We sell drives and servomotors from a catalogue to builders of packaging machines, handling axes and small robots. They keep asking for a flat motor where a long one fouls the machine, so we want an axial-flux brushless AC servomotor.

1. Rating: 4.5 N m continuous at 3,000 rpm and 13.5 N m for one second. This holds in air at 40 °C, without a fan, shaft horizontal, on an aluminium plate of 300 × 300 × 12 mm. The winding may rise 100 K.
2. It runs on our 230 V drive, which gives 7 A continuously and 25 A for one second, and reads a two-pole resolver and thermistors. Our cable sets have threaded size 14 plugs: four poles for power, 19 for signals.
3. Slow moves must be smooth: cogging below 0.1 N m.
4. Customers' machines have a recess for a 102 mm j6 spigot, 2.5 mm high, and four M6 screws on a 130 mm circle. Their hubs fit a 19 k6 × 40 mm shaft end with a 6 mm key, and seat on a shoulder 2 mm ahead of the spigot.
5. The shaft takes 400 N radially at the middle of its end and 150 N axially. The bearings should run 15,000 hours at the rating without attention.
6. At most 115 mm long behind the mounting face, 190 mm across and 7 kg.
7. IP65, shaft included.
8. A technician must be able to re-zero or replace the resolver, and change a connector, without soldering inside the motor.
9. 2,000 a year, at a works cost of 380 euros or less. The shaft end must arrive undamaged.
10. We have turning, milling, grinding, coil winding and a test room. Regional suppliers offer forging, extrusion, plastics, sheet work, casting, pressed powder, stamping, printing, circuit boards, heat treatment and coating.

## Design

**One disc, one stator, and the pull between them**

The rating is 4.5 N m × 314 rad/s = 1.4 kW. In an axial machine torque grows with the cube of the diameter, so I fix the active ring first. At 120 mm outside and 70 mm inside, 4.5 N m needs a shear of 4.5 / (2π/3 × (0.060³ − 0.035³)) = 12.4 kPa. A 100 mm ring of the same proportions would need 21 kPa, too much for a motor without a fan. The 190 mm limit leaves room for 120 mm plus a wall and fins.

Two stators round one disc would balance the magnets' pull. They would also need 24 teeth, bobbins and coils, and twice the soldering. The cost aim rules that out, so I take one disc facing one stator and accept the pull. Eight magnets of 42° cover 6,960 mm². With about 0.78 T in the gap, B²A/2μ₀ gives 1.7 kN cold, and I allow 1.4 kN hot. Both are estimates to be tested on a load cell.

This force shapes the rest. The disc is pulled rearward, so it sits in front of a flange on the shaft and is pressed against it. The shaft's shoulder pushes on the rear bearing, that bearing pushes on the housing, and the housing holds the teeth. The loop closes inside one casting, and the front flange's screws never see it.

**Bearings**

The shaft load acts 40 mm ahead of the front bearing's middle. At the rear I use a 7304 B angular-contact bearing, whose load centre lies 30 mm behind that point. The front bearing therefore carries 400 × 70/30 = 933 N, and a 6205 lasts (14.8/0.933)³ × 10⁶ / (60 × 3,000) = 22,000 h.

The rear bearing carries 533 N radially. Axially it has 1,400 N of pull, 150 N of shaft load and 100 N from the wave washer. Its equivalent load is 0.35 × 533 + 0.57 × 1,650 = 1,127 N, which gives about 27,000 h. With the cold pull it is about 17,000 h. A deep-groove 6304 there would last only some 2,000 h.

The front outer ring slides in its bore under the washer, so the shaft can grow with heat. An outward load of 150 N cannot lift the rotor off its seat against 1.4 kN.

**Fitting into 115 mm**

Placed in line, the parts are too long, so both bearings are nested. The disc is dished round the front bearing's boss, with 1 mm clear radially and axially. The rear bearing stands in a hub of the housing that reaches about 5 mm forward into the stator, and the connection board lies in a dish round it. Without these two nests the motor would be about 17 mm longer, or 121 mm.

**Holding a 1 mm gap**

Each tooth is one piece from shoe to foot, ground to 29.5 mm. The foot stands on the housing's turned floor, and a sunk M3 screw holds it against 1,700/12 = 142 N. Glue and the height of the lamination stack have no say in the gap. A shim behind the rear bearing, chosen from two gauged heights, takes up what remains.

Flux enters the shoe axially, gathers into the pole and leaves sideways into the back ring. Plain laminations suit only two of those directions. I have the teeth pressed by the sintered-steel supplier from iron powder with insulated grains, cured at 650 °C and not sintered, since sintering would destroy the insulation. The parts list still says sintered steel, and must name this powder before release. The back ring carries flux in its own plane, so 15 stampings of 0.5 mm are cheaper there. Its windows open to the bore, because a closed one would be a shorted turn round its tooth.

The shoe gathers flux from about 590 mm² into a pole of 267 mm², so 0.78 T becomes about 1.7 T. The teeth saturate at peak load. I expect 0.85 N m/A hot at the rating. That takes about 5.7 A, as friction and iron losses need torque too. The peak takes 22 A, not the 16 A that this ratio would give.

Each coil has 68 turns of 0.9 mm wire in four layers. A fifth layer would reach 10.7 mm from the centre of the tooth's narrow end, and the neighbour's half begins at 10.35 mm. Four coils in series make 0.61 Ω.

Twelve teeth and eight poles cog 24 times a turn, every 15°. The magnets are skewed by 18° to smooth this.

**Getting 170 W out**

Copper loses 3 × 0.61 × 5.7² = 59 W cold, or 85 W hot. I add 40 W for iron and magnets and 45 W for bearings and seal. The stator is potted, so heat crosses resin to the wall and runs through the teeth into the floor.

With the shaft horizontal, ring-shaped fins stand upright and air rises between them. Lengthwise fins would suit an extrusion, but would lie across the air at the motor's sides. Ring fins need slides in a die. At 2,000 a year that die is worth having against milling each housing from solid, so housing, rear housing and cover are die-cast in A380. They weigh about 1 kg together; in cast iron they would bring the motor to nearly 8 kg.

The front flange is turned from C45. An aluminium bore would open about 0.05 mm more than the sliding bearing over 80 K. Steel costs about 1.1 kg, which the mass limit allows. The rear bore is aluminium and does loosen when hot; there the pull keeps the ring on its shoulder.

**Shaft and disc**

The C45 shaft sees 8 N m of bending at the foot of its 19 mm end, where the grinding relief leaves 18.5 mm: 13 MPa. The peak torque adds 11 MPa of shear. With a notch factor of 4 on both, that makes about 90 MPa, there and at the keyway's end; C45 endures some 250 MPa of rotating bending. The key's flank carries 13.5 N m at 22 MPa. Three M5 screws at 20 mm radius, clamping with 6 kN each, hold 36 N m by friction at μ = 0.1. A dowel backs them.

The disc is S235 with 8 mm of iron behind the magnets. Each magnet sits in a pocket 1.5 mm deep, whose edge holds it against about 120 N of centrifugal force if the glue fails.

**Wires, seals and the way in**

A ring-shaped board joins the coils in star. Phases, thermistors and resolver each end in a latching plug under the rear cover. The leads run round the resolver to two receptacles a quarter turn apart, so mains and signals share no connector. Earth has its own M4 screw. No wire crosses to the rotor.

A lip seal runs on the shaft. Three O-rings close the frame's joints, and a gasket lies under each receptacle. All screw and pin holes in the housing's floor are blind, so none leaks past an O-ring.

Assembly runs in this order:

1. Wind the coils on their bobbins, push in the teeth, and bond them into the back ring.
2. Solder on the board, screw the stator to the floor, and pot it.
3. Screw the disc to the shaft, bond in the magnets, balance and magnetise, and press on the bearings.
4. Lay the shim and lower the rotor with a screw fixture, as no hand holds 1.7 kN.
5. Fit the flange, the resolver, the wired rear housing, the plugs and the cover.
6. Fit rating plate and key, then a moulded cap over the shaft end for transport.

For service, four long screws free the cover and the rear housing. Three cleats let the resolver turn to its zero.

**Check against the brief**

- Torque and 100 K rise: to be tested. I estimate 93 K, a thin margin.
- Drive: to be tested. I estimate 5.7 A and 22 A, with 175 V between lines at the rating. The voltage at 22 A has yet to be worked out; it limits the speed at which the peak torque can be had.
- Cables: met, by one four-pole and one 19-pole size 14 receptacle.
- Cogging: to be tested; I estimate 0.07 N m.
- Machine face, shaft end and hub shoulder: met, with a 102 j6 × 2.5 mm spigot, four M6 on 130 mm, a 19 k6 × 40 mm end with a 6 mm key, and the shoulder 2 mm ahead of the spigot.
- Shaft loads: met, at the stresses and bearing lives above.
- 15,000 hours: met for the fatigue life of each bearing, even with the cold pull. Missed for grease until shown otherwise: polyurea, which fills the front bearing, would last some 12,000 h in the rear one at full load in 40 °C air. So the rear bearing is filled with a PFPE grease, which stands far more heat. I hold back its release until the bearing's maker has confirmed 15,000 h with that grease at the temperature measured in a heat run. The front bearing's polyurea needs the same proof at its own temperature.
- Length: met, 103.5 mm over the cover's screw heads.
- Across: met, 170 mm round the rating plate's screws.
- Mass: met by estimate, 6.2 kg.
- IP65: to be tested.
- Service without soldering: met for resolver and connectors. A failed coil means a new potted housing.
- Transport: not shown. The cap covers the end and key with 0.8 mm of LDPE; drop tests of the packed motor must prove it.
- Cost: not costed, so 380 euros is open until suppliers' prices and our own hours are added up. The single stator, the die castings and the stamped back ring serve it.

design.py (build123d, millimetres) builds the pieces and their assembly, and ends with product, the parts list, where each made piece names the folder of its shop programs. Its other words: bodies: what moves as one, the first standing still; joins: how the copies of a body hold; joints: a tree, each at 0 in the pose drawn; loose: taken away before the rest moves; flexible: thin and springy; cables: drawn only; order: each copy with the way it comes from, and how far; show: about six seconds of the product at work; stands: false if it is held, hung or bolted down; mounted: what a wall, door or bench holds; part_of: the larger machine; in_place: wound, tied or threaded where it sits; carries: the load of its use; yearly: how many are made in a year; spec: the ratings, loads, sizes and flows of such a product; drives: what moves each axis. Part 1 of 2:

FILE: design.py
"""Axial-flux brushless AC servomotor: 4.5 N m at 3,000 rpm, resolver feedback, face flange.

Pieces are drawn about the motor's axis: z is the depth behind the mounting face, y is up,
and angles are counted from +x as seen from the rear.
"""

import math
from functools import cache

from build123d import *



# Front flange
SPIGOT_D, SPIGOT_H = 102, 2.5  # centring spigot, j6
FACE_D, STEP_Z = 138, 4.5  # raised mounting face
FLANGE_D, FLANGE_Z = 154, 9
MOUNT_PCD, MOUNT_THREAD, MOUNT_DEPTH = 130, 6, 7
MOUNT_SINK_D = 6.8  # countersink of the mounting holes
RIM_PCD, RIM_BORE_D, RIM_SEAT_Z, RIM_DEPTH = 146, 6, 7, 7  # sunk screws in the rim
REGISTER_D, REGISTER_Z = 137, 14  # H7/g6 in the housing
FRONT_BOSS_D = 58  # round the bearing
SEAL_D, SEAL_W, SEAL_Z = 32, 5, -1.5  # H8 bore for a lip seal
SEAL_STOP_D = 29

# Finned housing
FINS, FIN_PITCH, FIN_Z = 6, 9, 13.3
FIN_D, BARREL_D = 165, 141.4
FIN_TIP, FIN_DRAFT = 2.2, 3  # the tips are fully round
FIN_BEVEL = 1.1
SEAM_W, SEAM_H = 0.5, 0.2  # the die's seam across the fins at each side
NOTCH_CORNER, NOTCH_FLANK, NOTCH_R, NOTCH_DRAFT, NOTCH_FLARE = 48, 18.5, 11, 3, 36  # a notch in the fins behind each mounting hole
OCTAGON_AF, OCTAGON_TRIM = 152.6, 37.5  # the flange's seat; every second corner is cut back
WEB_R, WEB_W = 78.5, 4.4  # round-nosed webs behind the octagon's corners
TOP_FLAT, PAD_Y, RAIL_W, PLATE_DEPTH = 76.7, 79, 3, 6  # the middle fins are cut down under the rating plate
PLATE_W, PLATE_L, PLATE_T, PLATE_Z, PLATE_EDGE, PLATE_CORNER = 46, 36.5, 1, 36.3, 3.5, 2.5
BORE_D, FLOOR_Z, BACK_Z, BACK_D = 136, 58, 66, 132  # mouth of the cast bore, stator floor and rear face
FLOOR_DEPTH = 5.25  # every hole in the floor is blind, so that none passes the O-rings
DISH_D, DISH_Z, DISH_T = 98, 66.5, 4.5  # the dish holds the connection board and carries the rear bearing
REAR_BOSS_D, REAR_BOSS_Z, HUB_HOLE_D, HUB_END_Z = 60, 73.5, 34, 78
POCKET_R, POCKET_W, POCKET_H = 58.6, 9, 5.5  # room in the floor for the board's ears
WINDOW_PLAY, LATCH_ROOM = 0.7, 2.8  # round the board's headers where they pass the dish
EARTH_R, EARTH_ANGLE, EARTH_BOSS_D, EARTH_DEPTH = 39, 80, 8, 7.5
TERMINAL_T, TERMINAL_L, TERMINAL_D, TERMINAL_TURN, LOCK_WASHER_T = 0.8, 12, 4, -110, 0.9

# Rear housing and cover
REAR_D, REAR_BORE, REAR_Z = 113.4, 106, 97.5  # diameter at the cover's end
RIB_ANGLES, RIB_W, RIB_H, SIDE_PAD_W = (14.5, 24, 33.5), 3, 1.3, 19
TIE_PCD, TIE_BOSS_D, FOOT_PCD, FOOT_D = 118, 6.4, 110, 11  # a wider foot blends each boss into the wall
LOBE_ANGLES, LOBE_R, LOBE_D = (54.5, 144.5), 57, 5.4  # two taller ribs, which the cover follows
COVER_T, COVER_LIP, EAR_H, TIE_L = 3, 3, 1, 40
LUG_ANGLES, LUG_R, LUG_D, LUG_H = (163, 176), 54.5, 3.6, 2.4  # two cast pips on the cover's rim
PRY_ANGLE, PRY_R, PRY_W, PRY_H = 70, 54, 8, 1.4  # two slots for a screwdriver under the cover's rim
SOCKET_ANGLE, SOCKET_Z, SOCKET_PAD, SOCKET_PAD_W = 112.5, 81.5, 60.3, 35  # the feedback connector's pad
POWER_TURN = -90  # the power connector's pad lies a quarter turn from it, on the far side

# Connectors: threaded box receptacles with the flange of MIL-DTL-26482 shell size 14; insert 14-19 for feedback, 14-4 for power
SOCKET_BASE, SOCKET_BASE_T, SOCKET_HOLES = 28.6, 2.7, 23
SOCKET_D, SOCKET_BORE, SOCKET_H, SOCKET_SCREW = 21.2, 17.4, 15, 2.5
SOCKET_THREADS, SOCKET_PITCH = 12, 0.8
SOCKET_STUB_D, SOCKET_STUB, SOCKET_HOLE_D, SOCKET_DEPTH = 17.4, 7, 23.5, 5.5
GASKET_T, GASKET_FITTED = 1, 0.8
SIGNAL_ROWS, SIGNAL_PITCH, SIGNAL_PIN_D, PIN_TOP = (3, 4, 5, 4, 3), 3.3, 1, 10.5  # contacts of size 20
POWER_PITCH, POWER_PIN_D = 6.3, 2.4  # contacts of size 12
PIN_TAIL, INSERT_D, INSERT_TOP = 4, 16, 4  # the crimps lie sunk in the insert
LEAD_D, SIGNAL_D = 2.2, 0.9  # ETFE leads of AWG 14 and 24

# Keyed, latching plugs inside: poles, pitch, the header's width and height, and the size of its pins
PHASE_PLUG, PTC_PLUG, RESOLVER_PLUG = (3, 5.7, 7.6, 14.8, 1.4), (2, 3, 4.4, 9.9, 0.6), (6, 1.5, 3.6, 6, 0.4)
PHASE_PLUG_AT, PTC_PLUG_AT, RESOLVER_PLUG_AT = (42, 285), (44.3, 240), (13, 210)  # radius and angle
PLUG_WALL, PLUG_NOSE, PLUG_GRIP, BARB_H, BARB_L = 0.7, 0.7, 0.6, 0.7, 2  # nose and grip are shares of the header's height

# Shaft
END_D, END_L, END_THREAD, END_DEPTH = 19, 40, 6, 16  # IEC 60072 shaft end 19 k6 x 40, centre hole DIN 332 M6
TRACK_D, SEAT_PROUD = 24, 2  # the seal's track ends in a square seat for the hub, ahead of the spigot
END_CENTRE_D, TAIL_CENTRE_D = 8.8, 4  # 60 degree centres for grinding
KEY_W, KEY_L, KEY_DEPTH = 6, 32, 3.5  # DIN 6885 A
FRONT_JOURNAL_D, REAR_JOURNAL_D, BEARING_D, BEARING_W = 25, 20, 52, 15  # ISO 15 sizes 205 and 304
INNER_RING_D, BALL_PCD, BALL_D = 33.6, 38.5, 8
FRONT_BEARING_Z, REAR_BEARING_Z = 8, 53.5
WAVE_H, WAVE_BITE, SHIM_T, SHIM_BORE = 2.4, 0.3, 0.5, 42  # the shim is chosen to set the air gap
PILOT_D, COLLAR_D, COLLAR_T, BODY_D = 31, 49, 5, 28  # the rotor disc's pilot and flange
HUB_PCD, HUB_SCREW, DOWEL_D, DOWEL_L = 40, 5, 4, 10
DOWEL_SLOT_W, DOWEL_SLOT_L = 4.03, 4.8  # the pilot centres the disc, so the dowel has radial play
NECK_D, NUT_D, NUT_PITCH, NUT_H, TAIL_Z = 16, 10, 1, 5, 95.5
RELIEF_W, RELIEF_H = 1.5, 0.25  # run-outs for the grinding wheel

# Rotor and stator
ACTIVE_OD, ACTIVE_ID, AIR_GAP = 120, 70, 1
POLES, MAGNET_T, MAGNET_ARC, MAGNET_SKEW, MAGNET_CORNER = 8, 4, 42, 18, 2.5  # arc and skew keep the cogging low
DISC_D, DISC_T, LIP_H = 124, 8, 1.5  # the lip is the depth of the magnets' pockets
HUB_D, HUB_T, RECESS_D = 67, 5, 60
TEETH, TOOTH_H, SHOE_T, SLIT = 12, 22, 2, 1.4
TOOTH_X, TOOTH_L, TOOTH_R, TOOTH_ANGLE = 40, 12.4, 4.8, 12  # a wedge between two round ends
TOOTH_PCD, TOOTH_SINK_D, TOOTH_SINK, TOOTH_SCREW_L = 106, 6, 4, 30  # a sunk screw draws each tooth onto the floor
LAMINATIONS, LAMINATION_T, YOKE_OD, YOKE_ID = 15, 0.5, 133, 76  # the bore cuts every tooth's window open
YOKE_PCD, YOKE_SCREWS, PIN_PCD, PIN_D, PIN_L, PIN_DEPTH = 125, 6, 112, 3, 10, 5.7
BOBBIN_R, BOBBIN_RIM, BOBBIN_T, END_PLAY = 5.85, 9.9, 1, 0.3  # radii at the tooth's narrow end; the play takes the stack's scatter
GATE_FLAT = 0.25  # a flat on the bobbin's wide end takes the gate's stub
POST_SLOT, POST_WALL = 1.4, 0.9  # two slotted posts on each bobbin guide the coil's ends and carry the board
WIRE_D, ENAMEL_D, WIRE_PITCH, LAYERS, LAYER_TURNS = 0.9, 0.97, 0.98, 4, 17  # class H wire, 68 turns a coil
TAIL_RUN, TAIL_BEND = 3.5, 1  # both ends run on past the flanks, then turn rearward
PTC_D, PTC_R, PTC_Z, PTC_ANGLES, PTC_HOLE_D = 3.4, 55.5, 34, (210, 240), 4  # between them, the two lie beside all three phases
PTC_PITCH, PTC_PIN_D = 2, 0.5
BOARD_OD, BOARD_ID, BOARD_T, BOARD_Z, BOARD_EAR_R, BOARD_EAR_W = 95, 63, 1.6, 60.5, 57.7, 6.5
SOLDER_TAIL, SOLDER_PLAY = 0.8, 0.3  # how far a lead stands out of the board
POTTING_BORE = 57  # the rear bearing passes through it

# Resolver, size 15
RESOLVER_D, RESOLVER_W, RESOLVER_BORE, RESOLVER_Z = 36.8, 16, 12, 73
CLEAT_PCD, CLEAT_ANGLE, CLEAT_DEPTH = 43, 60, 6
CLEAT_D, CLEAT_T, CLEAT_HEEL = 9.5, 2.5, 0.5  # the resolver's flange stands as high as the heel

# Shaft cap
CAP_TIP_Z, CAP_MOUTH_Z, CAP_BORE, CAP_WALL, CAP_DRAFT = -49, -2.7, 19.05, 0.8, 0.55
CAP_COLLAR_D, CAP_COLLAR_T, CAP_BLEND = 30, 2.7, 1.2  # the collar is hollow, and covers the shaft's shoulder
DIMPLE_D, DIMPLE_H, GATE_D = 4, 0.15, 1.2  # round the gate in the tip
RIDGE_Z, RIDGE_W, RIDGE_TOP = -44, 8, 13.2
GRIP_D, GRIP_W, GRIP_L, GRIP_RAMP, GRIP_DRAFT = 18.3, 1.4, 26, 4, 0.5  # three ribs grip the shaft
CAP_STOP_D = 15  # and stop on its end

# Fits and shop allowances
SLIP, EASY, PRESS = 0.04, 0.1, 0.01  # on the diameter
BOND = 0.1  # a glue line
LEAD_IN, EDGE, STOCK, DRAFT = 0.5, 0.3, 0.4, 1.5
CORD, GROOVE_W, GROOVE_H, GROOVE_LAND = 1.5, 2, 1.15, 1.5  # O-ring grooves, 23% squeeze
PITCH = {2.5: 0.45, 3: 0.5, 4: 0.7, 5: 0.8, 6: 1}  # ISO 261
CLEARANCE = {3: 3.4, 5: 5.5}  # ISO 273
SMALL, EARTH_SCREW = 3, 4  # most screws are M3

AXIS_HEIGHT = FIN_D / 2
LAST_FIN_Z = FIN_Z + (FINS - 1) * FIN_PITCH
YOKE_Z = FLOOR_Z - LAMINATIONS * LAMINATION_T
SHOE_Z = YOKE_Z - TOOTH_H
MAGNET_Z = SHOE_Z - AIR_GAP - MAGNET_T
DISC_Z = MAGNET_Z - DISC_T
PILOT_Z = FRONT_BEARING_Z + BEARING_W
HUB_Z = PILOT_Z + 1
COLLAR_Z = HUB_Z + HUB_T
SEAT_Z = -SPIGOT_H - SEAT_PROUD
SHAFT_Z = SEAT_Z - END_L
KEY_Z = SHAFT_Z + END_L / 2
NUT_Z = RESOLVER_Z + RESOLVER_W
SHOULDER_Z = REAR_BEARING_Z + BEARING_W + SHIM_T
TOOTH_DEPTH = FLOOR_Z - SHOE_Z
BOBBIN_Z = SHOE_Z + SHOE_T
BOBBIN_H = YOKE_Z - END_PLAY - BOBBIN_Z
BOBBIN_TIP = TOOTH_L + BOBBIN_RIM + TOOTH_L * math.sin(math.radians(TOOTH_ANGLE)) - GATE_FLAT
COIL_R = BOBBIN_R + WIRE_PITCH / 2
HEADER_Z = BOARD_Z + BOARD_T
REAR_L = REAR_Z - BACK_Z
LIP_Z = REAR_Z - GROOVE_W - 2 * GROOVE_LAND
REAR_TURN = SOCKET_ANGLE - 90  # the rear housing is drawn with the feedback connector's pad upward
POWER_ANGLE = SOCKET_ANGLE + POWER_TURN
PAD_TURNS = (0, POWER_TURN)


def sin(angle):
    return math.sin(math.radians(angle))


def cos(angle):
    return math.cos(math.radians(angle))


def tan(angle):
    return math.tan(math.radians(angle))


def polar(radius, angle):
    return radius * cos(angle), radius * sin(angle)


def circle_of(diameter, count, start=0):
    return [polar(diameter / 2, start + 360 * k / count) for k in range(count)]


MOUNT_HOLES = circle_of(MOUNT_PCD, 4, 45)
RIM_HOLES = circle_of(RIM_PCD, 4)
TIE_HOLES = circle_of(TIE_PCD, 4, 45)
REAR_HOLES = circle_of(TIE_PCD, 4, 45 - REAR_TURN)
YOKE_HOLES = circle_of(YOKE_PCD, YOKE_SCREWS, 30)
PIN_HOLES = circle_of(PIN_PCD, 2)
HUB_HOLES = circle_of(HUB_PCD, 3, 60)
DOWEL_HOLE = (HUB_PCD / 2, 0)
CLEAT_HOLES = circle_of(CLEAT_PCD, 3, CLEAT_ANGLE)
EARTH_HOLE = polar(EARTH_R, EARTH_ANGLE)
TOOTH_ANGLES = [360 / TEETH * (k + 0.5) for k in range(TEETH)]
TOOTH_HOLES = circle_of(TOOTH_PCD, TEETH, TOOTH_ANGLES[0])
PTC_HOLES = [polar(PTC_R, angle) for angle in PTC_ANGLES]
CLOCK_HOLE, REAR_CLOCK_HOLE = polar(LOBE_R, LOBE_ANGLES[1]), polar(LOBE_R, LOBE_ANGLES[1] - REAR_TURN)  # a dowel clocks the rear housing
PLATE_HOLES = [(i * (PLATE_W / 2 - PLATE_EDGE), k * (PLATE_L / 2 - PLATE_EDGE)) for i in (-1, 1) for k in (-1, 1)]
SOCKET_SCREWS = [(i * SOCKET_HOLES / 2, k * SOCKET_HOLES / 2) for i in (-1, 1) for k in (-1, 1)]
POWER_PINS = [(i * POWER_PITCH / 2, k * POWER_PITCH / 2) for i, k in ((1, -1), (1, 1), (-1, 1), (-1, -1))]
SIGNAL_PINS = [((i - (count - 1) / 2) * SIGNAL_PITCH, (row - len(SIGNAL_ROWS) // 2) * SIGNAL_PITCH * sin(60))
               for row, count in enumerate(SIGNAL_ROWS) for i in range(count)]
BOARD_PLUGS = ((PHASE_PLUG, PHASE_PLUG_AT), (PTC_PLUG, PTC_PLUG_AT))
UP = (Align.CENTER, Align.CENTER, Align.MIN)
DOWN = (Align.CENTER, Align.CENTER, Align.MAX)


def top_plane(y, z):
    """A face that looks up, with its origin at depth z; its own y points to the front."""
    return Plane((0, y, z), x_dir=(1, 0, 0), z_dir=(0, 1, 0))


def pad_face(turn, height=SOCKET_PAD):
    """The middle of a connector's pad on the rear housing."""
    return Rot(0, 0, turn) * top_plane(height, SOCKET_Z).location


def on_spoke(at, z):
    """A place at (radius, angle), with its y pointing outward."""
    return Rot(0, 0, at[1] - 90) * Pos(0, at[0], z)


def plug_poles(plug):
    poles, pitch = plug[:2]
    return [((k - (poles - 1) / 2) * pitch, 0) for k in range(poles)]


def plug_length(plug):
    return plug[0] * plug[1] + 2 * PLUG_WALL


def section(points, corners=()):
    """Half a section through the axis from (radius, z) points; corners are (index, radius) to round."""
    with BuildSketch(Plane.XZ) as half:
        Polygon(*points, align=None)
        for index, radius in corners:
            fillet(half.vertices().sort_by_distance((*points[index], 0))[0], radius)
    return half.sketch


def o_ring_groove(diameter, z):
    """Cuts the groove in a spigot, from depth z rearward."""
    bottom, top = diameter / 2 - GROOVE_H, diameter / 2
    revolve(section([(top, z), (bottom, z), (bottom, z + GROOVE_W), (top, z + GROOVE_W)]), Axis.Z, mode=Mode.SUBTRACT)


def drilled(diameter, depth, align=DOWN):
    """Blind holes at the active locations, which end in the drill's point."""
    radius, way = diameter / 2, 1 if align == UP else -1
    add(revolve(section([(0, 0), (radius, 0), (radius, way * depth), (0, way * (depth + radius / tan(59)))]), Axis.Z, mode=Mode.PRIVATE), mode=Mode.SUBTRACT)


def tapped(size, depth, align=DOWN):
    """Blind tapped holes at the active locations, drilled two pitches deeper than the thread."""
    Cylinder(size / 2, depth, align=align, mode=Mode.SUBTRACT)
    drilled(size - PITCH[size], depth + 2 * PITCH[size], align)


def teardrop(radius):
    """The outline of a tooth or what lies round it; radius is that of the narrow end, at the origin."""
    wide = radius + TOOTH_L * sin(TOOTH_ANGLE)
    inner, outer = Vector(polar(radius, 90 + TOOTH_ANGLE)), Vector(TOOTH_L, 0) + polar(wide, 90 + TOOTH_ANGLE)
    with BuildSketch() as outline:
        with BuildLine():
            ThreePointArc(inner, (-radius, 0), (inner.X, -inner.Y))
            Line((inner.X, -inner.Y), (outer.X, -outer.Y))
            ThreePointArc((outer.X, -outer.Y), (TOOTH_L + wide, 0), outer)
            Line(outer, inner)
        make_face()
    return outline.sketch


# ---------------------------------------------------------------- frame


def flange_profile():
    """(radius, z) runs of the flange, each from the face that it is turned from: front, seal bore, rear, bearing bore."""
    register, rim, face, spigot, c = (REGISTER_D - SLIP) / 2, FLANGE_D / 2, FACE_D / 2, SPIGOT_D / 2, LEAD_IN
    seal, stop, bore, boss = SEAL_D / 2, SEAL_STOP_D / 2, (BEARING_D + 2 * PRESS) / 2, FRONT_BOSS_D / 2
    return (
        [(spigot - c, -SPIGOT_H), (spigot, c - SPIGOT_H), (spigot, 0), (face - EDGE, 0), (face, EDGE), (face, STEP_Z), (rim - EDGE, STEP_Z), (rim, STEP_Z + EDGE)],
        [(seal + c, -SPIGOT_H), (seal, 2 * c - SPIGOT_H), (seal, SEAL_Z + SEAL_W), (stop, SEAL_Z + SEAL_W)],
        [(boss - c, PILOT_Z), (boss, PILOT_Z - c), (boss, REGISTER_Z), (register - c, REGISTER_Z), (register, REGISTER_Z - c), (register, FLANGE_Z),
         (rim - EDGE, FLANGE_Z), (rim, FLANGE_Z - EDGE)],
        [(bore + c, PILOT_Z), (bore, PILOT_Z - c), (bore, FRONT_BEARING_Z - WAVE_H), (stop, FRONT_BEARING_Z - WAVE_H)])


def make_front_flange():
    front, seal_bore, rear, bearing_bore = flange_profile()
    with BuildPart() as flange:
        revolve(section(front + rear[::-1] + bearing_bore + seal_bore[::-1]), Axis.Z)
        o_ring_groove(REGISTER_D, FLANGE_Z + GROOVE_LAND)
        with Locations(*MOUNT_HOLES):
            tapped(MOUNT_THREAD, MOUNT_DEPTH, UP)
            Cone(MOUNT_SINK_D / 2, 0, MOUNT_SINK_D / 2, align=UP, mode=Mode.SUBTRACT)
        with Locations(Plane.XY.offset(RIM_SEAT_Z)), Locations(*RIM_HOLES):
            Cylinder(RIM_BORE_D / 2, RIM_SEAT_Z, align=DOWN, mode=Mode.SUBTRACT)
            Cylinder(CLEARANCE[SMALL] / 2, FLANGE_Z, align=UP, mode=Mode.SUBTRACT)
    return flange.part


def cast_bore(z):
    """(radius, z) of the housing's bore, which narrows rearward by its draft."""
    return BORE_D / 2 - (z - FLANGE_Z + STOCK) * tan(DRAFT), z


def cast_dish(less=0.0):
    """(radius, z) of the room behind the stator, from the bearing boss's end to the floor; its corners are bevelled."""
    boss, dish, bevel = REAR_BOSS_D / 2 + less, DISH_D / 2 - less, 1
    return [(boss - 0.2, REAR_BEARING_Z - STOCK), (boss + 0.4, DISH_Z - bevel), (boss + 0.4 + bevel, DISH_Z),
            (dish - 0.5 - bevel, DISH_Z), (dish - 0.5, DISH_Z - bevel), (dish, FLOOR_Z - STOCK)]


def fin_half(radius):
    """Half a fin's thickness on its flanks."""
    return FIN_TIP / 2 / cos(FIN_DRAFT) + ((FIN_D - FIN_TIP) / 2 - radius) * tan(FIN_DRAFT)


def barrel_section():
    """The housing's wall as cast, from the last fin over the rear face and the bearing boss to the flange's seat, and round the fins."""
    barrel, tip, s = BARREL_D / 2, FIN_D / 2, STOCK
    spigot, seat, dish_back = REAR_BORE / 2 + s, YOKE_OD / 2 - s, DISH_Z + DISH_T
    hub_foot = (RESOLVER_D / 2 + 3.8, REAR_BOSS_Z)
    wall = [
        (BACK_D / 2, BACK_Z + s), (spigot + 0.2, BACK_Z + s), (spigot, dish_back), (REAR_BOSS_D / 2 + 1, dish_back), (REAR_BOSS_D / 2 - 1.5, REAR_BOSS_Z),
        hub_foot, (RESOLVER_D / 2 + 3.6, HUB_END_Z + s), (RESOLVER_D / 2 - s, HUB_END_Z + s),
        (RESOLVER_D / 2 - s - 0.3, RESOLVER_Z + s), (HUB_HOLE_D / 2 - s, RESOLVER_Z + s), (HUB_HOLE_D / 2 - s + 0.2, SHOULDER_Z - s),
        (BEARING_D / 2 - 2 * s, SHOULDER_Z - s), (BEARING_D / 2 - s, REAR_BEARING_Z - s), *cast_dish(),
        (seat - 0.3, FLOOR_Z - s), (seat, YOKE_Z - 0.5), cast_bore(YOKE_Z - 1.5), cast_bore(FLANGE_Z - s), (barrel + 0.6, FLANGE_Z - s)]
    nose = tip - FIN_TIP / 2 * (1 - sin(FIN_DRAFT))  # where the flanks meet the tip's arc
    foot, root = barrel + FIN_BEVEL, fin_half(barrel) + FIN_BEVEL
    fins = [FIN_Z + k * FIN_PITCH for k in range(FINS)]

    def flank(z, side, radius):
        return radius, z + side * fin_half(radius)

    with BuildSketch(Plane.XZ) as half:
        with BuildLine():
            Polyline(flank(LAST_FIN_Z, 1, nose), flank(LAST_FIN_Z, 1, barrel), *wall, flank(FIN_Z, -1, barrel + 0.8), flank(FIN_Z, -1, nose))
            for z in fins:
                ThreePointArc(flank(z, -1, nose), (tip, z), flank(z, 1, nose))
            for z, after in zip(fins, fins[1:]):
                Polyline(flank(z, 1, nose), flank(z, 1, foot), (barrel, z + root), (barrel, after - root), flank(after, -1, foot), flank(after, -1, nose))
        make_face()
        fillet(half.vertices().sort_by_distance((*hub_foot, 0))[0], 1.5)
    return half.sketch


def notch_cutter():
    """What a corner notch takes from the fins; it leaves their edges rounded."""
    corner = Vector(NOTCH_CORNER, NOTCH_CORNER)
    flank = corner + polar(NOTCH_FLANK, -NOTCH_DRAFT)
    mouth = flank + polar(10, -NOTCH_FLARE)
    deep, half = 0.8, fin_half(BARREL_D / 2) + 0.2
    with BuildPart() as cutter:
        with BuildLine() as way:
            FilletPolyline(mouth, flank, corner, (flank.Y, flank.X), (mouth.Y, mouth.X), radius=(3, NOTCH_R, 3))
        with BuildSketch(Plane(mouth, x_dir=polar(1, 90 - NOTCH_FLARE), z_dir=polar(1, -NOTCH_FLARE))):
            with Locations((-deep, 0)):
                Rectangle(NOTCH_R + deep - 0.05, BACK_Z + 2, align=Align.MIN)
            radius = (half**2 + deep**2) / (2 * deep)
            with Locations([(-radius, FIN_Z + k * FIN_PITCH) for k in range(FINS)]):
                Circle(radius, mode=Mode.SUBTRACT)
        sweep(path=way.wire())
    return cutter.part


def web_outline(reach, across, width):
    """A round-nosed web that runs from the barrel out along +x, with draft for its slide."""
    root = math.sqrt((BARREL_D / 2 - 1.5) ** 2 - across**2)
    flare = width / 2 + (reach - root) * tan(3)
    with BuildSketch() as web:
        with BuildLine():
            Polyline((reach, across - width / 2), (root + across / root * flare, across - flare), (root - across / root * flare, across + flare), (reach, across + width / 2))
            ThreePointArc((reach, across + width / 2), (reach + 0.47 * width, across), (reach, across - width / 2))
        make_face()
    return web.sketch


def ear_pockets(less=0.0):
    """Room in the floor for the two ears of the connection board."""
    with BuildPart() as pockets:
        with BuildSketch(Plane.XY.offset(FLOOR_Z + POCKET_H)), Locations([Rot(0, 0, angle) * Pos(POCKET_R - less, 0) for angle in PTC_ANGLES]):
            RectangleRounded(POCKET_R - BOARD_OD / 2 + 3, POCKET_W - 2 * less, 1.5, align=(Align.MAX, Align.CENTER))
        extrude(amount=-POCKET_H - 1, taper=-4)
    return pockets.part


def header_windows():
    """The cores that open the dish for the board's two headers and their latches."""
    with BuildPart() as windows:
        for plug, at in BOARD_PLUGS:
            with BuildSketch(Plane(on_spoke(at, DISH_Z + DISH_T))), Locations((0, (WINDOW_PLAY - LATCH_ROOM) / 2)):
                RectangleRounded(plug_length(plug) + 2 * WINDOW_PLAY, plug[2] + WINDOW_PLAY + LATCH_ROOM, 1.2)
            extrude(amount=-DISH_T - 1, taper=-3)
    return windows.part


@cache
def housing_casting():
    """Die casting: the halves draw along the axis, and four slides that meet at the notches form the fins."""
    with BuildPart() as casting:
        with BuildSketch(Plane.XY.offset(FIN_Z)) as octagon:
            RegularPolygon(OCTAGON_AF / 2, 8, major_radius=False, rotation=22.5)
            with PolarLocations(0, 4), Locations((-OCTAGON_TRIM, polar(BARREL_D / 2, 60)[1])):
                Rectangle(16, 16, align=(Align.MAX, Align.MIN), mode=Mode.SUBTRACT)
            fillet(octagon.vertices().filter_by(lambda v: math.hypot(v.X, v.Y) > OCTAGON_AF / 2 + 3), 4)
        extrude(amount=FLANGE_Z - STOCK - FIN_Z, taper=DRAFT)
        Cylinder(BARREL_D / 2 - 1, FIN_Z + 1, align=UP, mode=Mode.SUBTRACT)
        revolve(barrel_section(), Axis.Z)

        with BuildSketch(Plane.XY.offset(FIN_Z)):
            with PolarLocations(0, 4):
                add(web_outline(*polar(WEB_R, 22.5), WEB_W))
                add(web_outline(*polar(WEB_R, -22.5), WEB_W))
                add(web_outline(RIM_PCD / 2, 0, 7))  # takes a rim screw
        extrude(amount=FIN_PITCH)
        with PolarLocations(0, 4):
            add(notch_cutter(), mode=Mode.SUBTRACT)
        with BuildSketch(Plane.XZ):
            offset(Plane.XZ.to_local_coords(barrel_section()), SEAM_H)
            with Locations((OCTAGON_AF / 2 - 7, FLANGE_Z + 1)):
                Rectangle(FIN_D, LAST_FIN_Z - FLANGE_Z - 0.7, align=Align.MIN, mode=Mode.INTERSECT)
            mirror(about=Plane.YZ)
        extrude(amount=SEAM_W / 2, both=True)

        # seat of the rating plate: two rails and four bosses across the cut-down fins
        with Locations(top_plane(TOP_FLAT, FIN_Z + (FINS - 1) * FIN_PITCH / 2)):
            Box(FIN_D / 2, (FINS - 2) * FIN_PITCH, 10, align=UP, mode=Mode.SUBTRACT)
        with BuildSketch(top_plane(PAD_Y, PLATE_Z)):
            with GridLocations(PLATE_W - RAIL_W - 1, 1, 2, 1):
                Rectangle(RAIL_W, PLATE_L - 2 * PLATE_EDGE)
        extrude(amount=-12.5, taper=-2)
        with Locations(top_plane(PAD_Y, PLATE_Z)), Locations(*PLATE_HOLES):
            Cone(PLATE_EDGE + 0.3, PLATE_EDGE - 0.1, 12.3, align=DOWN)

        # bosses for the cleats and the earth screw, and room for the connection board
        with Locations(Plane.XY.offset(HUB_END_Z + STOCK)):
            with Locations(*circle_of(CLEAT_PCD + 1.6, 3, CLEAT_ANGLE)):
                Cone(4, 3.7, HUB_END_Z - REAR_BOSS_Z + 1, align=DOWN)
            with Locations(EARTH_HOLE):
                Cone(EARTH_BOSS_D / 2 + 0.4, EARTH_BOSS_D / 2, HUB_END_Z - DISH_Z - DISH_T + 1, align=DOWN)
        add([ear_pockets(), header_windows()], mode=Mode.SUBTRACT)
    return casting.part


def housing_profile():
    """(radius, z) runs that are turned on the casting: stator seat and bearing bore from the front, resolver seat and spigot from the rear."""
    register, seat, bore, spigot, c = REGISTER_D / 2, YOKE_OD / 2 + BOND, (BEARING_D + PRESS) / 2, (REAR_BORE - EASY) / 2, LEAD_IN
    resolver, hole, spigot_end = (RESOLVER_D + SLIP) / 2, HUB_HOLE_D / 2, DISH_Z + DISH_T
    return (
        [(register + c, FLANGE_Z), (register, FLANGE_Z + 2 * c), (register, REGISTER_Z + c), (seat, REGISTER_Z + c), (seat, FLOOR_Z), (DISH_D / 2 - 1, FLOOR_Z)],
        [(bore + 2 * c, REAR_BEARING_Z - 2 * c), (bore, REAR_BEARING_Z), (bore, SHOULDER_Z), (hole, SHOULDER_Z)],
        [(resolver + EDGE, HUB_END_Z), (resolver, HUB_END_Z - EDGE), (resolver, RESOLVER_Z), (hole, RESOLVER_Z)],
        [(spigot - 9 * c, HUB_END_Z), (spigot, spigot_end - c), (spigot, BACK_Z), (BARREL_D / 2, BACK_Z)])


def make_housing():
    stator_seat, bearing_bore, resolver_seat, spigot = housing_profile()
    far = FIN_D / 2 + 1
    with BuildPart() as housing:
        add(housing_casting())
        revolve(section([
            (0, 0), (far, 0), (far, FLANGE_Z), *stator_seat, (stator_seat[-1][0], bearing_bore[0][1]), *bearing_bore,
            *resolver_seat[::-1], *spigot, (far, REAR_Z), (0, REAR_Z)]), Axis.Z, mode=Mode.SUBTRACT)
        o_ring_groove(REAR_BORE, BACK_Z + GROOVE_LAND)
        with Locations(Plane.XY.offset(FLANGE_Z)), Locations(*RIM_HOLES):
            tapped(SMALL, RIM_DEPTH, UP)
        with Locations(top_plane(PAD_Y, PLATE_Z)), Locations(*PLATE_HOLES):
            tapped(SMALL, PLATE_DEPTH)
        with Locations(Plane.XY.offset(HUB_END_Z)):
            with Locations(*CLEAT_HOLES):
                tapped(SMALL, CLEAT_DEPTH)
            with Locations(EARTH_HOLE):
                tapped(EARTH_SCREW, EARTH_DEPTH)
        with Locations(Plane.XY.offset(BACK_Z)):
            with Locations(*TIE_HOLES):
                tapped(SMALL, FLOOR_DEPTH)
            with Locations(CLOCK_HOLE):
                drilled(PIN_D - 2 * PRESS, PIN_DEPTH)
        with Locations(Plane.XY.offset(FLOOR_Z)):
            with Locations(*YOKE_HOLES, *TOOTH_HOLES):
                tapped(SMALL, FLOOR_DEPTH, UP)
            with Locations(*PIN_HOLES):
                drilled(PIN_D - 2 * PRESS, PIN_DEPTH, UP)
    return housing.part


def rear_core():
    """The rear housing's bore as cast."""
    length = REAR_L + 2 * STOCK
    return revolve(section([(0, BACK_Z - STOCK), (REAR_BORE / 2 - EDGE, BACK_Z - STOCK),
                            (REAR_BORE / 2 - EDGE - length * tan(1), REAR_Z + STOCK), (0, REAR_Z + STOCK)]), Axis.Z, mode=Mode.PRIVATE)


def socket_core(turn):
    """A connector's hole as cast."""
    with BuildPart() as core:
        with Locations(pad_face(turn, SOCKET_PAD + STOCK)):
            Cone(SOCKET_HOLE_D / 2 - 0.8, SOCKET_HOLE_D / 2 - 0.2, 12, align=DOWN)
    return core.part


@cache
def rear_casting():
    """Die casting; for each connector a slide forms the pad's top and its hole."""
    grow, length = tan(1) * (REAR_L + 2 * STOCK), REAR_L + 2 * STOCK
    radius = REAR_D / 2
    ribs = [side + way * a for side in range(0, 360, 90) for a in RIB_ANGLES for way in (-1, 1)]
    ribs = [a for a in ribs if min(abs(a - SOCKET_ANGLE), abs(a - POWER_ANGLE)) > 20 and min(abs(a - lobe) for lobe in LOBE_ANGLES) > 5]
    with BuildPart() as casting:
        with Locations(Plane.XY.offset(BACK_Z - STOCK)):
            Cone(radius + grow, radius, length, align=UP)
            with Locations([polar(radius + RIB_H - RIB_W / 2, a - REAR_TURN) for a in ribs]):
                Cone(RIB_W / 2 + grow, RIB_W / 2, length, align=UP)
            with Locations([polar(LOBE_R, a - REAR_TURN) for a in LOBE_ANGLES]):
                Cone(LOBE_D / 2 + grow, LOBE_D / 2, length, align=UP)
            with Locations(*REAR_HOLES):
                Cone(TIE_BOSS_D / 2 + grow, TIE_BOSS_D / 2, length, align=UP)
            with Locations(*circle_of(FOOT_PCD, 4, 45 - REAR_TURN)):
                Cone(FOOT_D / 2 + grow, FOOT_D / 2, length, align=UP)
        for turn in PAD_TURNS:
            for z, more in ((BACK_Z - STOCK, grow), (REAR_Z + STOCK, 0)):
                with BuildSketch(Plane.XY.offset(z)):
                    with Locations(Rot(0, 0, turn) * Pos(0, SOCKET_PAD + STOCK)):
                        Trapezoid(SOCKET_PAD_W + 6 + 2 * more, 12, 76, align=(Align.CENTER, Align.MAX))
            loft()
        for side in (180, 270):
            for z, more in ((BACK_Z - STOCK, grow), (REAR_Z + STOCK, 0)):
                with BuildSketch(Plane.XY.offset(z)):
                    Circle(radius + 0.7 + more)
                    with PolarLocations(radius, 1, side - REAR_TURN):
                        Rectangle(6, SIDE_PAD_W + 2 * more, mode=Mode.INTERSECT)
            loft()
        add([rear_core(), *map(socket_core, PAD_TURNS)], mode=Mode.SUBTRACT)
    return casting.part


def rear_bore():
    """(radius, z) through the rear housing, with a lead-in for the O-ring at each end."""
    bore, c = REAR_BORE / 2, LEAD_IN
    return [(bore + c, BACK_Z), (bore, BACK_Z + 2 * c), (bore, REAR_Z - 2 * c), (bore + c, REAR_Z)]


def make_rear_housing():
    far = TIE_PCD
    with BuildPart() as housing:
        add(rear_casting())
        revolve(section([(0, BACK_Z - 1), (far, BACK_Z - 1), (far, BACK_Z), *rear_bore(), (far, REAR_Z), (far, REAR_Z + 1), (0, REAR_Z + 1)]),
                Axis.Z, mode=Mode.SUBTRACT)
        with Locations(Plane.XY.offset(BACK_Z)), Locations(*REAR_HOLES):
            Cylinder(CLEARANCE[SMALL] / 2, REAR_L, align=UP, mode=Mode.SUBTRACT)
        with Locations((*REAR_CLOCK_HOLE, BACK_Z)):
            drilled(PIN_D + 2 * EASY, PIN_DEPTH, UP)
        with Locations(*map(pad_face, PAD_TURNS)):
            Box(SOCKET_PAD_W + 2, REAR_L + 2, 3, align=UP, mode=Mode.SUBTRACT)
            Cylinder(SOCKET_HOLE_D / 2, 11, align=DOWN, mode=Mode.SUBTRACT)
            with Locations(*SOCKET_SCREWS):
                tapped(SOCKET_SCREW, SOCKET_DEPTH)
    return housing.part


def pry_slots():
    with BuildPart() as slots:
        with BuildSketch(Plane.XY.offset(REAR_Z + PRY_H)), PolarLocations(PRY_R, 2, PRY_ANGLE):
            RectangleRounded(PRY_W, PRY_W, 1, align=(Align.MIN, Align.CENTER))
        extrude(amount=-PRY_H - STOCK, taper=-5)
    return slots.part


@cache
def cover_casting():
    lip, back = REAR_BORE / 2 + STOCK, REAR_Z + COVER_T
    with BuildPart() as casting:
        revolve(section([
            (0, REAR_Z), (lip - COVER_LIP - 1.2, REAR_Z), (lip - COVER_LIP - 0.7, LIP_Z), (lip, LIP_Z), (lip + 0.2, REAR_Z - STOCK),
            (REAR_D / 2 + 0.5, REAR_Z - STOCK), (REAR_D / 2 + 0.3, back), (0, back)], [(1, 1.5), (6, 1)]), Axis.Z)
        with Locations(Plane.XY.offset(back + EAR_H)), Locations(*TIE_HOLES):
            Cone(TIE_BOSS_D / 2 + 0.3, TIE_BOSS_D / 2 + 0.1, COVER_T + EAR_H + STOCK, align=DOWN)
        with Locations(Plane.XY.offset(back)):
            with Locations(*circle_of(FOOT_PCD, 4, 45)):
                Cone(FOOT_D / 2 + 0.2, FOOT_D / 2, COVER_T + STOCK, align=DOWN)
            with Locations([polar(LOBE_R, angle) for angle in LOBE_ANGLES]):
                Cone(LOBE_D / 2 + 0.2, LOBE_D / 2, COVER_T + STOCK, align=DOWN)
            with Locations([polar(LUG_R, angle) for angle in LUG_ANGLES]):
                Cone(LUG_D / 2, LUG_D / 2 - 0.3, LUG_H, align=UP)
        fillet(casting.edges().group_by(Axis.Z)[-1], 1)
        add(pry_slots(), mode=Mode.SUBTRACT)
    return casting.part


def cover_profile():
    """(radius, z) over the cover's lip and out along its seat."""
    lip, c = (REAR_BORE - EASY) / 2, LEAD_IN
    return [(lip - 3 * c, LIP_Z - 2 * c), (lip, LIP_Z + c), (lip, REAR_Z), (TIE_PCD / 2 + TIE_BOSS_D, REAR_Z)]


def make_rear_cover():
    lip = cover_profile()
    with BuildPart() as cover:
        add(cover_casting())
        revolve(section([*lip, (lip[-1][0], lip[0][1])]), Axis.Z, mode=Mode.SUBTRACT)
        o_ring_groove(REAR_BORE, LIP_Z + GROOVE_LAND)
        with Locations(Plane.XY.offset(REAR_Z)), Locations(*TIE_HOLES):
            Cylinder(CLEARANCE[SMALL] / 2, COVER_T + EAR_H, align=UP, mode=Mode.SUBTRACT)
    return cover.part


def make_rating_plate():
    with BuildPart() as plate:
        with BuildSketch():
            RectangleRounded(PLATE_W, PLATE_L, PLATE_CORNER)
            with Locations(*PLATE_HOLES):
                Circle(CLEARANCE[SMALL] / 2, mode=Mode.SUBTRACT)
        extrude(amount=PLATE_T)
    return plate.part


# ---------------------------------------------------------------- rotor


def run_out(radius, z, way):
    """(radius, z) through the groove at the foot of a shoulder, in the order of rising z; way is -1 if it lies before the shoulder."""
    return [(radius - RELIEF_H, z), (radius - RELIEF_H, z + way * RELIEF_W), (radius, z + way * RELIEF_W)][::way]


def shaft_profile():
    """(radius, z) along the finished shaft, from the drive end to the tail."""
    end, front, rear = ((d + PRESS) / 2 for d in (END_D, FRONT_JOURNAL_D, REAR_JOURNAL_D))
    track, pilot, c = TRACK_D / 2, (PILOT_D - SLIP / 2) / 2, LEAD_IN
    collar, body, neck, seat, nut = COLLAR_D / 2, BODY_D / 2, NECK_D / 2, (RESOLVER_BORE - SLIP / 2) / 2, NUT_D / 2
    journal_end, root = REAR_BEARING_Z + BEARING_W - c, nut - 0.75 * NUT_PITCH
    return [
        (end - 1, SHAFT_Z), (end, SHAFT_Z + 1), *run_out(end, SEAT_Z, -1), (track - 0.4, SEAT_Z), (track, SEAT_Z + 1.2),
        (track, FRONT_BEARING_Z - 2), (front, FRONT_BEARING_Z - c), *run_out(front, PILOT_Z, -1),
        (pilot - EDGE, PILOT_Z), (pilot, PILOT_Z + EDGE), (pilot, COLLAR_Z),
        (collar - c, COLLAR_Z), (collar, COLLAR_Z + c), (collar, COLLAR_Z + COLLAR_T - EDGE), (collar - EDGE, COLLAR_Z + COLLAR_T),
        (body, COLLAR_Z + COLLAR_T), (body, REAR_BEARING_Z - EDGE), (body - EDGE, REAR_BEARING_Z), *run_out(rear, REAR_BEARING_Z, 1),
        (rear, journal_end - 1), (rear - 0.4, journal_end), (neck, journal_end), (neck, RESOLVER_Z), (seat, RESOLVER_Z),
        (seat, NUT_Z - 2 - c), (seat - c, NUT_Z - 2), (root, NUT_Z - 2), (root, NUT_Z), (nut, NUT_Z),
        (nut, TAIL_Z - 0.8), (nut - 0.8, TAIL_Z)]


def make_shaft():
    with BuildPart() as shaft:
        revolve(section([(0, SHAFT_Z), *shaft_profile(), (0, TAIL_Z)]), Axis.Z)
        with Locations((0, 0, SHAFT_Z)):
            tapped(END_THREAD, END_DEPTH, UP)
            Cone(END_CENTRE_D / 2, 0, END_CENTRE_D / 2 / tan(30), align=UP, mode=Mode.SUBTRACT)
        with Locations((0, 0, TAIL_Z)):
            Cone(0, TAIL_CENTRE_D / 2, TAIL_CENTRE_D / 2 / tan(30), align=DOWN, mode=Mode.SUBTRACT)
        with BuildSketch(top_plane(END_D / 2 - KEY_DEPTH, KEY_Z)):
            SlotOverall(KEY_L, KEY_W - 2 * PRESS, rotation=90)  # P9
        extrude(amount=KEY_W, mode=Mode.SUBTRACT)
        with Locations(Plane.XY.offset(COLLAR_Z)):
            with Locations(*HUB_HOLES):
                Cylinder(CLEARANCE[HUB_SCREW] / 2, COLLAR_T, align=UP, mode=Mode.SUBTRACT)
            with Locations(DOWEL_HOLE):
                Cylinder((DOWEL_D - 2 * PRESS) / 2, COLLAR_T, align=UP, mode=Mode.SUBTRACT)
    return shaft.part


def disc_profile():
    """(radius, z) runs of the rotor disc: recess and rim from the front, hub and bore's mouth from the rear."""
    bore, recess, rim, hub, c = PILOT_D / 2, RECESS_D / 2, DISC_D / 2, HUB_D / 2, LEAD_IN
    return (
        [(recess + c, DISC_Z), (recess, DISC_Z + c), (recess, HUB_Z), (bore, HUB_Z)],
        [(rim - c, DISC_Z), (rim, DISC_Z + c), (rim, MAGNET_Z + LIP_H)],
        [(hub - c, COLLAR_Z), (hub, COLLAR_Z - c), (hub, MAGNET_Z + LIP_H)],
        [(bore + 2 * EDGE, COLLAR_Z), (bore, COLLAR_Z - 2 * EDGE)])


def magnet_outline(more=0.0):
    """A skewed sector with round corners, or what lies that much outside it."""
    inner, outer, half, skew = ACTIVE_ID / 2, ACTIVE_OD / 2, MAGNET_ARC / 2, MAGNET_SKEW / 2
    with BuildSketch() as sector:
        with BuildLine():
            ThreePointArc(*[polar(outer, skew + k * half) for k in (-1, 0, 1)])
            Line(polar(outer, skew + half), polar(inner, half - skew))
            ThreePointArc(*[polar(inner, k * half - skew) for k in (1, 0, -1)])
            Line(polar(inner, -half - skew), polar(outer, skew - half))
        make_face()
        fillet(sector.vertices(), MAGNET_CORNER)
        if more:
            offset(amount=more)
    return sector.sketch


def make_rotor_disc():
    """The magnets' back iron, dished round the front bearing; a pocket places each magnet, and holds it against flying out."""
    recess, rim, hub, mouth = disc_profile()
    with BuildPart() as disc:
        revolve(section(recess[::-1] + rim + hub[::-1] + mouth), Axis.Z)
        with BuildSketch(Plane.XY.offset(MAGNET_Z)), PolarLocations(0, POLES):
            add(magnet_outline(BOND))
        extrude(amount=LIP_H, mode=Mode.SUBTRACT)
        with BuildSketch(Plane.XY.offset(HUB_Z)):
            with Locations(*HUB_HOLES):
                Circle(HUB_SCREW / 2)
            with Locations(DOWEL_HOLE):
                SlotOverall(DOWEL_SLOT_L, DOWEL_SLOT_W)
        extrude(amount=HUB_T, mode=Mode.SUBTRACT)
    return disc.part


def make_magnet():
    """Bonded in unmagnetised; a fixture then magnetises the rotor, north and south in turn."""
    with BuildPart() as magnet:
        extrude(magnet_outline(), amount=MAGNET_T)
        chamfer(magnet.edges().group_by(Axis.Z)[0], EDGE)
    return magnet.part


def cap_room(wall):
    """The shaft cap's inside, or with its wall the outside: a tapered sleeve, a ridge over the key, and the collar."""
    less = CAP_WALL - wall
    tip, collar = CAP_TIP_Z + less, CAP_COLLAR_D / 2 - less
    radius, collar_z = CAP_BORE / 2 + wall, CAP_MOUTH_Z - CAP_COLLAR_T + less
    with BuildPart() as room:
        revolve(section([(0, tip), (radius, tip), (radius + (collar_z - tip) * tan(CAP_DRAFT), collar_z), (collar - 0.1, collar_z),
                         (collar, CAP_MOUTH_Z), (0, CAP_MOUTH_Z)], [(1, 1 + wall), (2, CAP_BLEND + less), (3, 0.3 + wall)]), Axis.Z)
        with BuildSketch(Plane.XY.offset(RIDGE_Z + less)):
            RectangleRounded(RIDGE_W - 2 * less, RIDGE_TOP - less, 0.2 + wall / 2, align=(Align.CENTER, Align.MIN))
        extrude(amount=CAP_MOUTH_Z - RIDGE_Z - less, taper=-CAP_DRAFT)
    return room.part


def cap_core():
    """The cap's inside with its ribs, which a ramp leads onto the shaft."""
    floor, grip, stop, wall = CAP_TIP_Z + CAP_WALL, GRIP_D / 2, CAP_STOP_D / 2, CAP_BORE / 2 + CAP_WALL
    with BuildPart() as rib:
        extrude(section([(wall, floor), (stop, floor), (stop + 0.1, SHAFT_Z), (grip, SHAFT_Z), (grip + GRIP_L * tan(GRIP_DRAFT), SHAFT_Z + GRIP_L),
                         (wall, SHAFT_Z + GRIP_L + GRIP_RAMP)]), amount=GRIP_W, both=True)
        with BuildSketch(Plane.XY.offset(floor)):
            Rectangle(CAP_COLLAR_D, GRIP_W)
        extrude(amount=END_L, taper=GRIP_DRAFT, mode=Mode.INTERSECT)
    with BuildPart() as core:
        add(cap_room(0))
        with PolarLocations(0, 3, 30):
            add(rib.part, mode=Mode.SUBTRACT)
    return core.part


def make_shaft_cap():
    with BuildPart() as cap:
        add(cap_room(CAP_WALL))
        add(cap_core(), mode=Mode.SUBTRACT)
        revolve(section([(GATE_D / 2, CAP_TIP_Z), (GATE_D / 2 + DIMPLE_H, CAP_TIP_Z + DIMPLE_H), (DIMPLE_D / 2, CAP_TIP_Z)]), Axis.Z, mode=Mode.SUBTRACT)
    return cap.part


# ---------------------------------------------------------------- stator


def shoe_outline():
    """A tooth's face toward the magnets, about the centre of its narrow end."""
    half = 180 / TEETH
    apex = SLIT / 2 / sin(half)
    with BuildSketch() as shoe:
        with Locations((-TOOTH_X, 0)):
            Circle(ACTIVE_OD / 2 + 0.2)
            Circle(ACTIVE_ID / 2, mode=Mode.SUBTRACT)
            Polygon((apex, 0), (apex + ACTIVE_OD, -ACTIVE_OD * tan(half)), (apex + ACTIVE_OD, ACTIVE_OD * tan(half)), align=None, mode=Mode.INTERSECT)
        fillet(shoe.vertices(), 1.5)
    return shoe.sketch


def make_tooth():
    """Shoe and foot are ground, so that the floor which the foot stands on sets the air gap."""
    with BuildPart() as tooth:
        extrude(shoe_outline(), amount=SHOE_T)
        extrude(teardrop(TOOTH_R), amount=TOOTH_DEPTH)
        chamfer(tooth.edges().group_by(Axis.Z)[-1], EDGE)
        with Locations((TOOTH_PCD / 2 - TOOTH_X, 0)):
            Cylinder(CLEARANCE[SMALL] / 2, TOOTH_DEPTH, align=UP, mode=Mode.SUBTRACT)
            Cylinder(TOOTH_SINK_D / 2, TOOTH_SINK, align=UP, mode=Mode.SUBTRACT)
    return tooth.part


def make_lamination():
    """A rim with twelve spokes: every window is open to the bore, so that no steel closes a turn round a tooth."""
    with BuildPart() as lamination:
        with BuildSketch() as sheet:
            Circle(YOKE_OD / 2)
            Circle(YOKE_ID / 2, mode=Mode.SUBTRACT)
            with PolarLocations(TOOTH_X, TEETH, TOOTH_ANGLES[0]):
                add(teardrop(TOOTH_R + BOND), mode=Mode.SUBTRACT)
            fillet(sheet.vertices().filter_by(lambda v: math.hypot(v.X, v.Y) < YOKE_ID / 2 + BOND), 0.4)
            with Locations(*YOKE_HOLES):
                Circle(CLEARANCE[SMALL] / 2, mode=Mode.SUBTRACT)
            with Locations(*PIN_HOLES):
                Circle(PIN_D / 2 + BOND, mode=Mode.SUBTRACT)
            with Locations(*PTC_HOLES):
                Circle(PTC_HOLE_D / 2, mode=Mode.SUBTRACT)
        extrude(amount=LAMINATION_T)
    return lamination.part


def coil_end(layer, side):
    """Where an end of the wire leaves rearward; side is the sign of its flank's y."""
    end = Vector(polar(COIL_R + layer * WIRE_PITCH, 90 + TOOTH_ANGLE)) + polar(TAIL_RUN, 180 + TOOTH_ANGLE)
    return end.X, side * end.Y


COIL_ENDS = coil_end(0, -1), coil_end(LAYERS - 1, 1)  # start and finish


def post_outline(end, slot=False):
    """The post that guides a coil's end, or its slot, which opens to the side that the wire is laid in from."""
    (x, y), side = end, math.copysign(1, end[1])
    width, deep, mouth = (POST_SLOT, 0, 3) if slot else (POST_SLOT + 2 * POST_WALL, POST_WALL, ENAMEL_D / 2)
    back = ENAMEL_D / 2 + 0.05 + deep
    with BuildSketch() as outline:
        with Locations((x + 0.15, y + side * (mouth - back) / 2)):
            RectangleRounded(width, back + mouth, 0.3)
    return outline.sketch


def bobbin_bore():
    """The bobbin's hole, which narrows to the middle for its two core pins."""
    with BuildPart() as bore:
        for z, play in ((0, 0.24), (BOBBIN_H / 2, 0.15), (BOBBIN_H, 0.24)):
            with BuildSketch(Plane.XY.offset(z)):
                add(teardrop(TOOTH_R + play))
        loft(ruled=True)
    return bore.part


def bobbin_posts(slot=False):
    """Both posts or their slots, drafted, from the board to the winding's room."""
    length = BOARD_Z - BOBBIN_Z - BOBBIN_H + BOBBIN_T + slot * EDGE
    with BuildPart() as posts:
        for end in COIL_ENDS:
            with BuildSketch(Plane.XY.offset(BOARD_Z - BOBBIN_Z - slot * length)):
                add(post_outline(end, slot))
            extrude(amount=length if slot else -length, taper=-0.55)
    return posts.part

def winding_room(reach):
    """What two slides keep free between the bobbin's flanges; it opens toward both."""
    thin = BOBBIN_T - reach * tan(0.6)
    with BuildPart() as room:
        with BuildSketch(Plane.YZ):
            Polygon((0, BOBBIN_T), (reach, thin), (reach, BOBBIN_H - thin), (0, BOBBIN_H - BOBBIN_T), (-reach, BOBBIN_H - thin), (-reach, thin), align=None)
        extrude(amount=reach, both=True)
    return room.part


def make_bobbin():
    with BuildPart() as bobbin:
        extrude(teardrop(BOBBIN_RIM), amount=BOBBIN_H)
        split(bisect_by=Plane.YZ.offset(BOBBIN_TIP), keep=Keep.BOTTOM)
        add(bobbin_posts())
        add(winding_room(TOOTH_X), mode=Mode.SUBTRACT)
        add(bobbin_posts(slot=True), mode=Mode.SUBTRACT)
        extrude(teardrop(BOBBIN_R), amount=BOBBIN_H)
        add(bobbin_bore(), mode=Mode.SUBTRACT)
    return bobbin.part


def winding():
    """The wire's way in half turns: (straight, bend angle, bend radius, rise). It climbs at the wide end, and steps out a layer at the narrow one."""
    straight, wider = TOOTH_L * cos(TOOTH_ANGLE), TOOTH_L * sin(TOOTH_ANGLE)
    step_out = WIRE_PITCH / (1 + cos(2 * TOOTH_ANGLE))
    halves = []
    for layer in range(LAYERS):
        radius = COIL_R + layer * WIRE_PITCH
        for turn in range(LAYER_TURNS):
            steps = layer > 0 and turn == 0
            if halves:
                halves.append((straight, 180 - 2 * TOOTH_ANGLE, radius + steps * (step_out - WIRE_PITCH), 0))
            length = straight - steps * step_out * sin(2 * TOOTH_ANGLE) if halves else WIRE_RUN
            halves.append((length, 180 + 2 * TOOTH_ANGLE, radius + wider, -WIRE_PITCH * (-1) ** layer))
    return halves


WIRE_HEADING = Vector(polar(1, -TOOTH_ANGLE))
WIRE_START = Vector(*COIL_ENDS[0], HEADER_Z + SOLDER_TAIL - BOBBIN_Z)
WIRE_DROP = WIRE_START.Z - TAIL_BEND - (BOBBIN_H + LAYER_TURNS * WIRE_PITCH) / 2  # from an end to its bend
WIRE_RUN = TOOTH_L * cos(TOOTH_ANGLE) + TAIL_RUN - TAIL_BEND  # from that bend along the flank


def make_coil():
    # copper and enamel are one solid
    rearward, way = Vector(0, 0, 1), WIRE_HEADING
    foot = WIRE_START - rearward * WIRE_DROP
    at = foot + (way - rearward) * TAIL_BEND
    edges = [Edge.make_line(WIRE_START, foot), Edge.make_tangent_arc(foot, -rearward, at)]
    for straight, angle, radius, rise in winding():
        start = at + way * straight
        centre, after = start + way.rotate(Axis.Z, 90) * radius, way.rotate(Axis.Z, angle)
        points = [centre + (start - centre).rotate(Axis.Z, angle * k / 12) + (0, 0, rise * k / 12) for k in range(13)]
        edges += [Edge.make_line(at, start), Edge.make_spline(points, (way, after), scale=False) if rise else Edge.make_three_point_arc(*points[::6])]
        at, way = points[-1], after
    start = at + way * WIRE_RUN
    foot = start + (way + rearward) * TAIL_BEND
    edges += [Edge.make_line(at, start), Edge.make_tangent_arc(start, way, foot), Edge.make_line(foot, foot + rearward * WIRE_DROP)]
    with BuildPart() as coil:
        with BuildSketch(Plane(WIRE_START, z_dir=-rearward)):
            Circle(ENAMEL_D / 2)
        sweep(path=Wire(edges), clean=False)
    return coil.part


def placed(location, points):
    return [tuple((location * Pos(*point)).position)[:2] for point in points]


# each part's holes in the connection board, with the size of its leads
COIL_PADS = [(placed(Rot(0, 0, angle) * Pos(TOOTH_X, 0), COIL_ENDS), WIRE_D) for angle in TOOTH_ANGLES]
HEADER_PADS = [(placed(on_spoke(at, 0), plug_poles(plug)), plug[4]) for plug, at in BOARD_PLUGS]
PTC_PADS = [(placed(on_spoke((PTC_R, angle), 0), plug_poles((2, PTC_PITCH))), PTC_PIN_D) for angle in PTC_ANGLES]


def board_outline():
    """A ring with an ear for each thermistor."""
    with BuildSketch() as outline:
        Circle(BOARD_OD / 2)
        with Locations([on_spoke((BOARD_EAR_R, angle), 0) for angle in PTC_ANGLES]):
            Rectangle(BOARD_EAR_W, BOARD_EAR_R - BOARD_ID / 2, align=(Align.CENTER, Align.MAX))
        fillet(outline.vertices().filter_by(lambda v: v.Y < -1), 1)
        Circle(BOARD_ID / 2, mode=Mode.SUBTRACT)
    return outline.sketch


def make_connection_board():
    """Joins the coils in star, and brings phases and thermistors to a header each."""
    with BuildPart() as board:
        with BuildSketch():
            add(board_outline())
            for places, lead in COIL_PADS + HEADER_PADS + PTC_PADS:
                with Locations(*places):
                    Circle((lead + SOLDER_PLAY) / 2, mode=Mode.SUBTRACT)
        extrude(amount=BOARD_T)
    return board.part


def make_potting():
    """Cast in the housing under vacuum, round a former that plugs the bore and the dish's windows."""
    # the resin between the turns and in the narrowest gaps is not drawn
    gap, bore, yoke = SLIP / 2, POTTING_BORE / 2, YOKE_ID / 2 - SLIP / 2
    wall = [cast_bore(BOBBIN_Z), cast_bore(YOKE_Z - 1.5), (YOKE_OD / 2 - STOCK, YOKE_Z - 0.5), (YOKE_OD / 2 - STOCK, YOKE_Z)]
    *dish, (rim, _) = cast_dish(gap)
    with BuildPart() as potting:
        revolve(section([(bore, BOBBIN_Z), *[(r - gap, z) for r, z in wall], (yoke, YOKE_Z), (yoke, FLOOR_Z), (rim - gap, FLOOR_Z),
                         *dish[::-1], (bore, REAR_BEARING_Z - STOCK)]), Axis.Z)
        add(split(ear_pockets(gap), Plane.XY.offset(FLOOR_Z), mode=Mode.PRIVATE))
        with BuildSketch(Plane.XY.offset(BOBBIN_Z)), PolarLocations(TOOTH_X, TEETH, TOOTH_ANGLES[0]):
            add(teardrop(BOBBIN_RIM + gap))
        extrude(amount=YOKE_Z - BOBBIN_Z, mode=Mode.SUBTRACT)
        with BuildSketch(Plane.XY.offset(YOKE_Z)), PolarLocations(TOOTH_X, TEETH, TOOTH_ANGLES[0]):
            add(teardrop(TOOTH_R + gap))
        extrude(amount=FLOOR_Z - YOKE_Z, mode=Mode.SUBTRACT)
        with BuildSketch(Plane.XY.offset(BOARD_Z)), PolarLocations(TOOTH_X, TEETH, TOOTH_ANGLES[0]):
            add([offset(post_outline(end), 0.12, mode=Mode.PRIVATE) for end in COIL_ENDS])
        extrude(amount=-WIRE_DROP, mode=Mode.SUBTRACT)
        with BuildSketch(Plane.XY.offset(BOARD_Z)):
            add(board_outline())
        extrude(amount=BOARD_T, mode=Mode.SUBTRACT)
        for places, lead in COIL_PADS + PTC_PADS + HEADER_PADS:
            with Locations(Plane.XY.offset(BOARD_Z - SOLDER_TAIL)), Locations(*places):
                Cylinder((lead + EASY) / 2, BOARD_T + 2 * SOLDER_TAIL, align=UP, mode=Mode.SUBTRACT)
        for plug, at in BOARD_PLUGS:
            with Locations(on_spoke(at, HEADER_Z)):
                Box(plug_length(plug), plug[2], plug[3], align=UP, mode=Mode.SUBTRACT)
        with Locations(Plane.XY.offset(PTC_Z)), Locations(*PTC_HOLES):
            Cylinder(PTC_D / 2 + gap, BOARD_Z - PTC_Z, align=UP, mode=Mode.SUBTRACT)
        with Locations(Plane.XY.offset(YOKE_Z)), Locations(*YOKE_HOLES):
            Cylinder(2.8, SMALL, align=DOWN, mode=Mode.SUBTRACT)
    return potting.part


# ---------------------------------------------------------------- bought parts


def make_ring(inside, outside, width, edge=0.0):
    with BuildPart() as ring:
        Cylinder(outside / 2, width, align=UP)
        Cylinder(inside / 2, width, align=UP, mode=Mode.SUBTRACT)
        if edge:
            chamfer(ring.edges().filter_by(GeomType.CIRCLE), edge)
    return ring.part


def make_inner_ring(bore):
    with BuildPart() as ring:
        add(make_ring(bore, INNER_RING_D, BEARING_W, 0.3))
        with Locations((0, 0, BEARING_W / 2)):
            Torus(BALL_PCD / 2, BALL_D / 2 + 0.02, mode=Mode.SUBTRACT)
    return ring.part


def make_outer_ring():
    # the seals and the row of balls are one solid with the ring, and both bearings share the shape
    with BuildPart() as ring:
        add(make_ring(INNER_RING_D + 0.6, BEARING_D, BEARING_W, 0.3))
        with Locations((0, 0, BEARING_W / 2)):
            Torus(BALL_PCD / 2, BALL_D / 2)
    return ring.part


def make_wave_washer():
    thickness, radii = 0.6, (21.75, 25.8)
    wave = (WAVE_H + WAVE_BITE - thickness) / 2
    rims = [Edge.make_spline([(*polar(r, a), wave + wave * cos(3 * a)) for a in range(0, 360, 10)], periodic=True) for r in radii]
    with BuildPart() as washer:
        extrude(Face.make_surface_from_curves(*rims), amount=thickness, dir=(0, 0, 1))
    return washer.part
